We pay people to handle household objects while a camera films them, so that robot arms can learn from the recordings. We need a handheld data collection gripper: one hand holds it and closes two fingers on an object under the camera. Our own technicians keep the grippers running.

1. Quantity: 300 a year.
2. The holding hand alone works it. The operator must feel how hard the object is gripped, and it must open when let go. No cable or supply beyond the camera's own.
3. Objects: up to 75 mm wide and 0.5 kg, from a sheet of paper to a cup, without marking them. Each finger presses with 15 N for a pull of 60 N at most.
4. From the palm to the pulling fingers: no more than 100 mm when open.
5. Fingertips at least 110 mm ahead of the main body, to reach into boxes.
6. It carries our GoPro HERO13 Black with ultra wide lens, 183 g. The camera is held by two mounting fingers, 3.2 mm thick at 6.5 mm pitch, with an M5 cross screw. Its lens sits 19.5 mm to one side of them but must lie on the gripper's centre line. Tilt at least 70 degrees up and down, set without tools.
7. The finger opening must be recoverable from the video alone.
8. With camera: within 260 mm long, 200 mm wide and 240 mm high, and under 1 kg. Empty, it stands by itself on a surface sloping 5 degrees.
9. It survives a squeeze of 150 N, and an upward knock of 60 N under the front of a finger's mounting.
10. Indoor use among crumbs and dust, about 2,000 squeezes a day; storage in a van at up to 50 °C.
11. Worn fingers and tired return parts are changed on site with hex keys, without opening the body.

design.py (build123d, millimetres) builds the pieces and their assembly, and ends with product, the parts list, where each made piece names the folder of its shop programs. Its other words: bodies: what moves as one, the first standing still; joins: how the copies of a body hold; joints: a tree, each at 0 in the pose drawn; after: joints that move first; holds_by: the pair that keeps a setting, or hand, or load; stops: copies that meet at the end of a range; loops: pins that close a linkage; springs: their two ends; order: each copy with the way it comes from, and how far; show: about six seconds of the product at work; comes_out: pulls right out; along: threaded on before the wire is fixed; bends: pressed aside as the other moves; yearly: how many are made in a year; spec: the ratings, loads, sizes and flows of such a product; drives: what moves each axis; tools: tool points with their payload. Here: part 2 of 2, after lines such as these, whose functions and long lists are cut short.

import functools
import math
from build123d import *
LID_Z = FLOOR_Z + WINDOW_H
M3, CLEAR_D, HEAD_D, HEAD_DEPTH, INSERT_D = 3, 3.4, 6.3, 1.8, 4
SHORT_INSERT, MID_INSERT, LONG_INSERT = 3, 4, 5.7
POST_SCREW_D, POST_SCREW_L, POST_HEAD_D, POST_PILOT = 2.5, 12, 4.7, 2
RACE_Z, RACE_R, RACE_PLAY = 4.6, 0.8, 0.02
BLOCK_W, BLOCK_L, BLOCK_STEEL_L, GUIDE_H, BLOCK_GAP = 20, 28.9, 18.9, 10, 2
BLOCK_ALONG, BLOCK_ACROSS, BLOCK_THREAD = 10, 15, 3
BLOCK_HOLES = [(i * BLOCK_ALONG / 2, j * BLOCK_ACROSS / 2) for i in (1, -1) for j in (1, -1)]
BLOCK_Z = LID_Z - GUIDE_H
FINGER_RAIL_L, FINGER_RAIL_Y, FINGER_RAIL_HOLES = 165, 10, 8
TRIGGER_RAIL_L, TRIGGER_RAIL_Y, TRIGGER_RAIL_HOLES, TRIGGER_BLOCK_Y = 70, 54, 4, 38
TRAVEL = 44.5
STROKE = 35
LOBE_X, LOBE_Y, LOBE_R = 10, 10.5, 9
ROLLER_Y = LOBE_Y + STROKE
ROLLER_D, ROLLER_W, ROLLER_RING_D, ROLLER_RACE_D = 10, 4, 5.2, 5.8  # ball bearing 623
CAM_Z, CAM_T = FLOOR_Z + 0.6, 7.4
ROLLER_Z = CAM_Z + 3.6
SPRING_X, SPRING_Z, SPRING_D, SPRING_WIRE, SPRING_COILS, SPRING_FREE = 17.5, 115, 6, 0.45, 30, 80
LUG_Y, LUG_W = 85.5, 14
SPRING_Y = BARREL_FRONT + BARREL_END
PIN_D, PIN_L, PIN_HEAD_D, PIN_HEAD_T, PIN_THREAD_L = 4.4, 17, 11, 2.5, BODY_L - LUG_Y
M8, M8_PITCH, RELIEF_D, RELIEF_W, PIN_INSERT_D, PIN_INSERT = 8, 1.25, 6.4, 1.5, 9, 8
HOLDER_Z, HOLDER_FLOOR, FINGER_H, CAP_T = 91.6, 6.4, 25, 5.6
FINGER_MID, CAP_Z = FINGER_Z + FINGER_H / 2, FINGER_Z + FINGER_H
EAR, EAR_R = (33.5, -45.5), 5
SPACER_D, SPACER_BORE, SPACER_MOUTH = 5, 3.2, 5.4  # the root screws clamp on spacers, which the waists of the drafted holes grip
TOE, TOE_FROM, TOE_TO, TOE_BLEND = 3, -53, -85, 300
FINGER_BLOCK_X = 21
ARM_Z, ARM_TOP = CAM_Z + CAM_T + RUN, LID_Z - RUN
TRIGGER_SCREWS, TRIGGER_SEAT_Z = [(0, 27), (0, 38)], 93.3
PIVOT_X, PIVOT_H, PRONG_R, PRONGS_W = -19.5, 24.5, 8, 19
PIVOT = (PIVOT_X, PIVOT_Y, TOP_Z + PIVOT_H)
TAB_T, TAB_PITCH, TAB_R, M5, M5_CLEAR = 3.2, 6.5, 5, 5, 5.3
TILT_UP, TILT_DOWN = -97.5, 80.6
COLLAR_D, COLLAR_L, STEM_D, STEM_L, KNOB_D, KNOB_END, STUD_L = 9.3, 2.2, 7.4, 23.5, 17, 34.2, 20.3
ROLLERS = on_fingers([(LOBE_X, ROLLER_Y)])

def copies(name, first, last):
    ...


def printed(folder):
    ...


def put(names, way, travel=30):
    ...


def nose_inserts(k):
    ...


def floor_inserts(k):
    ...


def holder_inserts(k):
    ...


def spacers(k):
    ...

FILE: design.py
def cap_screws(k):
    return copies("Nose screw", 4 * k - 3, 4 * k) + copies("Finger screw", 3 * k - 2, 3 * k)


ABOVE, BELOW, RIGHT, LEFT, BEHIND = [0, 0, 1], [0, 0, -1], [1, 0, 0], [-1, 0, 0], [0, 1, 0]
SIDES = [(1, "Right", "right", 1), (2, "Left", "left", -1)]  # copy number, piece, body, sign of x
GOPRO = "GoPro HERO13 Black action camera with Ultra Wide Lens Mod"
CAMERA_PARTS = ["Camera-1", "Front screen-1", "Rear screen-1", "Lens mod-1", "Lens glass-1"]
FINGER_GUIDE = f"linear ball guide MGN9, rail {FINGER_RAIL_L} long with two MGN9C blocks"
TRIGGER_GUIDE = f"linear ball guide MGN9, rail {TRIGGER_RAIL_L} long with one MGN9C block"
PRESSED = {
    "Lid-1": copies("Short insert", 1, 18) + copies("Insert", 1, 5),
    "Housing-1": copies("Pin insert", 1, 2),
    "Grip-1": copies("Long insert", 15, 18),
    "Camera mount-1": ["Nut-1"],
    **{f"{hand} holder-1": holder_inserts(k) for k, hand, side, s in SIDES},
}
PINCH = [TRAVEL - TOE, -90, FINGER_MID]
TIPS_MEET = round(STROKE * (TRAVEL - TOE) / TRAVEL, 1)

product = {
    "name": "Handheld data collection gripper",
    "yearly": 300,
    "pieces": {
        "Lid": printed("lid"),
        "Housing": printed("housing"),
        "Grip": printed("grip"),
        "Camera mount": printed("camera_mount"),
        "Cam plate": {"folder": "cam_plate", "material": "aluminium 6061-T6", "finish": "#202122 anodised",
                      "threads": [{"male": False, "d": M3, "pitch": 0.5, "from": [x, y, 0], "to": [x, y, BLOCK_Z - CAM_Z]} for x, y in TRIGGER_SCREWS]},
        "Trigger": printed("trigger"),
        **{f"{hand} carrier": {"folder": f"{side}_carrier", "material": "aluminium 6061-T6", "finish": "#303234 anodised",
                               "threads": [{"male": False, "d": M3, "pitch": 0.5, "from": [s * LOBE_X, ROLLER_Y, ARM_TOP - CAM_Z], "to": [s * LOBE_X, ROLLER_Y, ROLLER_Z + ROLLER_W - CAM_Z]}]}
           for k, hand, side, s in SIDES},
        "Right holder": printed("right_holder"),
        "Left holder": printed("left_holder"),
        "Right cap": printed("right_cap"),
        "Left cap": printed("left_cap"),
        "Finger": {"folder": "finger", "material": "TPU", "finish": "#262524 plastic"},
        "Return spring": {"folder": "return_spring", "material": "spring steel", "finish": "steel"},
        "Guide pin": {"folder": "guide_pin", "material": "aluminium 6061-T6", "finish": "#303234 anodised",
                      "threads": [{"male": True, "d": M8, "pitch": M8_PITCH, "from": [0, 0, RELIEF_W], "to": [0, 0, PIN_THREAD_L]}]},
        "Finger rail": {"bought": FINGER_GUIDE, "material": "stainless steel 420", "finish": "steel", "grams": 63},
        "Trigger rail": {"bought": TRIGGER_GUIDE, "material": "stainless steel 420", "finish": "steel", "grams": 27},
        **{name: {"bought": guide, "material": "stainless steel 420", "finish": "steel", "grams": 16,
                  "threads": [{"male": False, "d": M3, "pitch": 0.5, "from": [x, y, GUIDE_H], "to": [x, y, GUIDE_H - BLOCK_THREAD]} for x, y in BLOCK_HOLES]}
           for name, guide in (("Finger block", FINGER_GUIDE), ("Trigger block", TRIGGER_GUIDE))},
        "Roller inner ring": {"bought": "BEARING 623"},
        "Roller outer ring": {"bought": "BEARING 623"},
        "Camera": {"bought": GOPRO, "material": "PC", "finish": "#3c3d40 plastic", "grams": 146},
        "Front screen": {"bought": GOPRO, "material": "glass", "finish": "#060607 plastic", "grams": 2},
        "Rear screen": {"bought": GOPRO, "material": "glass", "finish": "#060607 plastic", "grams": 5},
        "Lens mod": {"bought": GOPRO, "material": "PC", "finish": "#38383a plastic", "grams": 26},
        "Lens glass": {"bought": GOPRO, "material": "glass", "finish": "#080c10 plastic", "grams": 4},
        "Thumb screw": {"bought": "GoPro thumb screw M5", "material": "stainless steel 304", "finish": "#1e1d1e plastic", "grams": 9,
                        "threads": [{"male": True, "d": M5, "pitch": 0.8, "from": [0, 0, -PRONGS_W + 4], "to": [0, 0, -STUD_L]}]},
        "Nut": {"bought": "ISO4032 M5"},
        "Spacer": {"bought": f"round spacer {SPACER_D} x {SPACER_BORE} x {FINGER_H}", "material": "aluminium 6061-T6", "finish": "aluminium", "grams": 0.8},
        "Short insert": {"bought": f"INSERT M3x{SHORT_INSERT}"},
        "Insert": {"bought": f"INSERT M3x{MID_INSERT}"},
        "Long insert": {"bought": f"INSERT M3x{LONG_INSERT}"},
        "Pin insert": {"bought": f"INSERT M{M8}x{PIN_INSERT}"},
        # The screws of rails, blocks and trigger have a nylon locking patch, since liquid lockers craze PETG
        "Rail screw": {"bought": "ISO4762 M3x6"},
        "Roller screw": {"bought": "low-head cap screw DIN 7984 M3 x 10, with locking patch", "material": "bolt steel 23MnB4", "finish": "blackened steel", "grams": 0.8,
                         "threads": [{"male": True, "d": M3, "pitch": 0.5, "from": [0, 0, 0], "to": [0, 0, -10]}]},
        "Block screw": {"bought": "ISO7380 M3x5"},
        "Mount screw": {"bought": "ISO7380 M3x6", "finish": "blackened steel"},
        "Grip screw": {"bought": "ISO7380 M3x8"},
        "Case screw": {"bought": "ISO7380 M3x20", "finish": "blackened steel"},
        "Post screw": {"bought": f"countersunk thread-forming screw for plastics {POST_SCREW_D} x {POST_SCREW_L}", "material": "bolt steel 23MnB4", "finish": "blackened steel", "grams": 0.4,
                       "threads": [{"male": True, "d": POST_SCREW_D, "pitch": -1.1, "from": [0, 0, -POST_SCREW_D], "to": [0, 0, -POST_SCREW_L]}]},
        "Nose screw": {"bought": "ISO7380 M3x25", "finish": "blackened steel"},
        "Finger screw": {"bought": "ISO7380 M3x35", "finish": "blackened steel"},
    },
    "bodies": {
        "frame": ["Lid-1", "Housing-1", "Grip-1"],
        # Only the springs' front ends move with the trigger
        "trigger": ["Trigger-1", "Cam plate-1", "Trigger block-1", *copies("Return spring", 1, 2), *copies("Case screw", 1, 2), *copies("Block screw", 9, 12)],
        **{f"{side} finger": [f"Finger-{k}", f"{hand} carrier-1", f"{hand} holder-1", f"{hand} cap-1", f"Finger block-{k}", f"Roller inner ring-{k}", f"Roller screw-{k}", *spacers(k),
                              *holder_inserts(k), *cap_screws(k), *copies("Block screw", 4 * k - 3, 4 * k)] for k, hand, side, s in SIDES},
        **{f"{side} roller": [f"Roller outer ring-{k}"] for k, hand, side, s in SIDES},
        "camera": CAMERA_PARTS,
        "thumb screw": ["Thumb screw-1"],
    },
    "joins": [
        *[[copy, host, "press"] for host, pressed in PRESSED.items() for copy in pressed],
        # The camera comes with its glass bonded in
        ["Front screen-1", "Camera-1", "glue"], ["Rear screen-1", "Camera-1", "glue"], ["Lens glass-1", "Lens mod-1", "glue"],
    ],
    "joints": [
        {"name": "trigger", "type": "slide", "on": "frame", "moves": "trigger", "at": [0, TRIGGER_BLOCK_Y, LID_Z - RACE_Z], "axis": BEHIND, "range": [0, STROKE]},
        *[{"name": f"{side} finger", "type": "slide", "on": "frame", "moves": f"{side} finger", "at": [s * (TRAVEL + FINGER_BLOCK_X), FINGER_RAIL_Y, LID_Z - RACE_Z],
           "axis": [-s, 0, 0], "range": [0, TRAVEL]} for k, hand, side, s in SIDES],
        *[{"name": f"{side} roller", "type": "hinge", "on": f"{side} finger", "moves": f"{side} roller", "at": [*ROLLERS[k - 1], ROLLER_Z + ROLLER_W / 2], "axis": ABOVE} for k, hand, side, s in SIDES],
        {"name": "thumb screw", "type": "screw", "on": "frame", "moves": "thumb screw", "at": PIVOT, "axis": RIGHT, "pitch": 0.8, "range": [0, 2340], "comes_out": True},
        {"name": "camera tilt", "type": "hinge", "on": "frame", "moves": "camera", "at": PIVOT, "axis": RIGHT, "range": [TILT_UP, TILT_DOWN], "after": {"thumb screw": 180},
         "holds_by": ["Thumb screw-1", "Camera mount-1"]},  # the screw squeezes the prongs onto the camera's two fingers, and those four faces hold
    ],
    "stops": [
        {"joint": "trigger", "at": 0, "between": ["Trigger-1", "Housing-1"]},
        {"joint": "trigger", "at": STROKE, "between": ["Right holder-1", "Left holder-1"]},
        *[{"joint": f"{side} finger", "at": TRAVEL, "between": ["Right holder-1", "Left holder-1"]} for k, hand, side, s in SIDES],
        {"joint": "camera tilt", "at": TILT_UP, "between": ["Camera-1", "Camera mount-1"]},
        {"joint": "camera tilt", "at": TILT_DOWN, "between": ["Lens glass-1", "Lid-1"]},
    ],
    # Past TIPS_MEET the two rubbery fingers bend each other back
    "bends": [["Finger-1", "Finger-2"], ["Finger-2", "Finger-1"]],
    "loops": [{"between": ["trigger", f"{side} roller"], "type": "slot", "at": [*ROLLERS[k - 1], ROLLER_Z + ROLLER_W / 2], "axis": ABOVE, "along": [s * TRAVEL, STROKE, 0]} for k, hand, side, s in SIDES],
    "springs": [{"copy": f"Return spring-{k}", "from": ["trigger", [s * SPRING_X, SPRING_Y, SPRING_Z]], "to": ["frame", [s * SPRING_X, LUG_Y, SPRING_Z]]} for k, hand, side, s in SIDES],
    # The operator's finger is the only drive; the camera runs on its own cell, so there is no motor, board or cable.
    "drives": [],
    # It stands on its foot only when empty; the payload is carried with the grip in the operator's hand.
    "tools": [{"on": "Finger-1", "at": PINCH, "payload_kg": 0.5}],
    "order": [
        {"put": ["Lid-1"]},
        put(copies("Short insert", 1, 18), BELOW),
        put(copies("Insert", 1, 5), ABOVE),
        put(["Finger rail-1", "Trigger rail-1"], BELOW),
        put(copies("Rail screw", 1, 12), BELOW),
        put(["Trigger block-1"], BEHIND, 80),  # each block slides straight from its retainer onto the rail
        put(["Cam plate-1"], BELOW),
        put(copies("Block screw", 9, 12), BELOW),
        *[step for k, hand, side, s in SIDES for step in (
            {"group": f"{side} carrier", "steps": [{"put": [f"{hand} carrier-1"]}, put([f"Finger block-{k}"], ABOVE),
                                                   put(copies("Block screw", 4 * k - 3, 4 * k), BELOW)]},
            put([f"@{side} carrier"], [s, 0, 0], 50),
            put([f"Roller inner ring-{k}", f"Roller outer ring-{k}"], BELOW),
            put([f"Roller screw-{k}"], BELOW))],
        {"group": "housing", "steps": [{"put": ["Housing-1"]}, put(copies("Pin insert", 1, 2), BEHIND)]},
        put(["@housing"], BELOW),
        put([*copies("Case screw", 3, 8), "Post screw-1"], BELOW),
        put(["Trigger-1"], BELOW),
        put(copies("Case screw", 1, 2), BELOW, 60),
        # The springs go in slack, once the trigger has its stop; each pin's nose is inside its spring before it presses. They come out first, too
        put(copies("Return spring", 1, 2), BEHIND, 70),
        put(copies("Guide pin", 1, 2), BEHIND, 35),
        {"group": "grip", "steps": [{"put": ["Grip-1"]}, put(copies("Long insert", 15, 18), ABOVE)]},
        put(["@grip"], BELOW, 60),
        put(copies("Grip screw", 1, 4), ABOVE, 40),
        *[step for k, hand, side, s in SIDES for step in (
            {"group": f"{side} holder", "steps": [{"put": [f"{hand} holder-1"]}, put(nose_inserts(k), ABOVE, 40), put(floor_inserts(k), BELOW),
                                                  put([f"Finger-{k}"], ABOVE), put(spacers(k), ABOVE)]},
            put([f"@{side} holder"], BELOW, 40),
            put([f"{hand} cap-1"], ABOVE),
            put(cap_screws(k), ABOVE, 45))],
        {"group": "mount", "steps": [{"put": ["Camera mount-1"]}, put(["Nut-1"], LEFT)]},
        put(["@mount"], ABOVE),
        put(copies("Mount screw", 1, 5), ABOVE),
        put(CAMERA_PARTS, ABOVE),
        put(["Thumb screw-1"], RIGHT),
    ],
    "show": [
        {"move": {"thumb screw": 180}, "seconds": 0.4},
        {"move": {"camera tilt": 20}, "seconds": 0.7},
        {"move": {"thumb screw": 0}, "seconds": 0.4},
        {"move": {"trigger": TIPS_MEET}, "seconds": 1.2},
        {"move": {"trigger": 0}, "seconds": 0.8},
        {"move": {"trigger": 20}, "seconds": 0.8},
        {"move": {"trigger": 0}, "seconds": 0.6},
        {"move": {"thumb screw": 180}, "seconds": 0.3},
        {"move": {"camera tilt": 0}, "seconds": 0.6},
        {"move": {"thumb screw": 0}, "seconds": 0.3},
    ],
    "spec": {
        "grams": 870,
        "work": [{"drive": "trigger", "by": "hand", "out": "right finger", "travel": TRAVEL, "newtons": 15}],  # on paper the sprung tips give 8 N, which holds nearly twice the payload
        "loads": [{"joint": "trigger", "newtons": 150},  # the full squeeze of two fingers
                  {"on": "Finger-1", "newtons": 5, "way": BELOW, "at": PINCH},  # the payload
                  {"on": "Right holder-1", "newtons": 60, "way": ABOVE, "at": [TRAVEL + EAR[0], EAR[1], HOLDER_Z]}],  # a knock on a table
    },
}
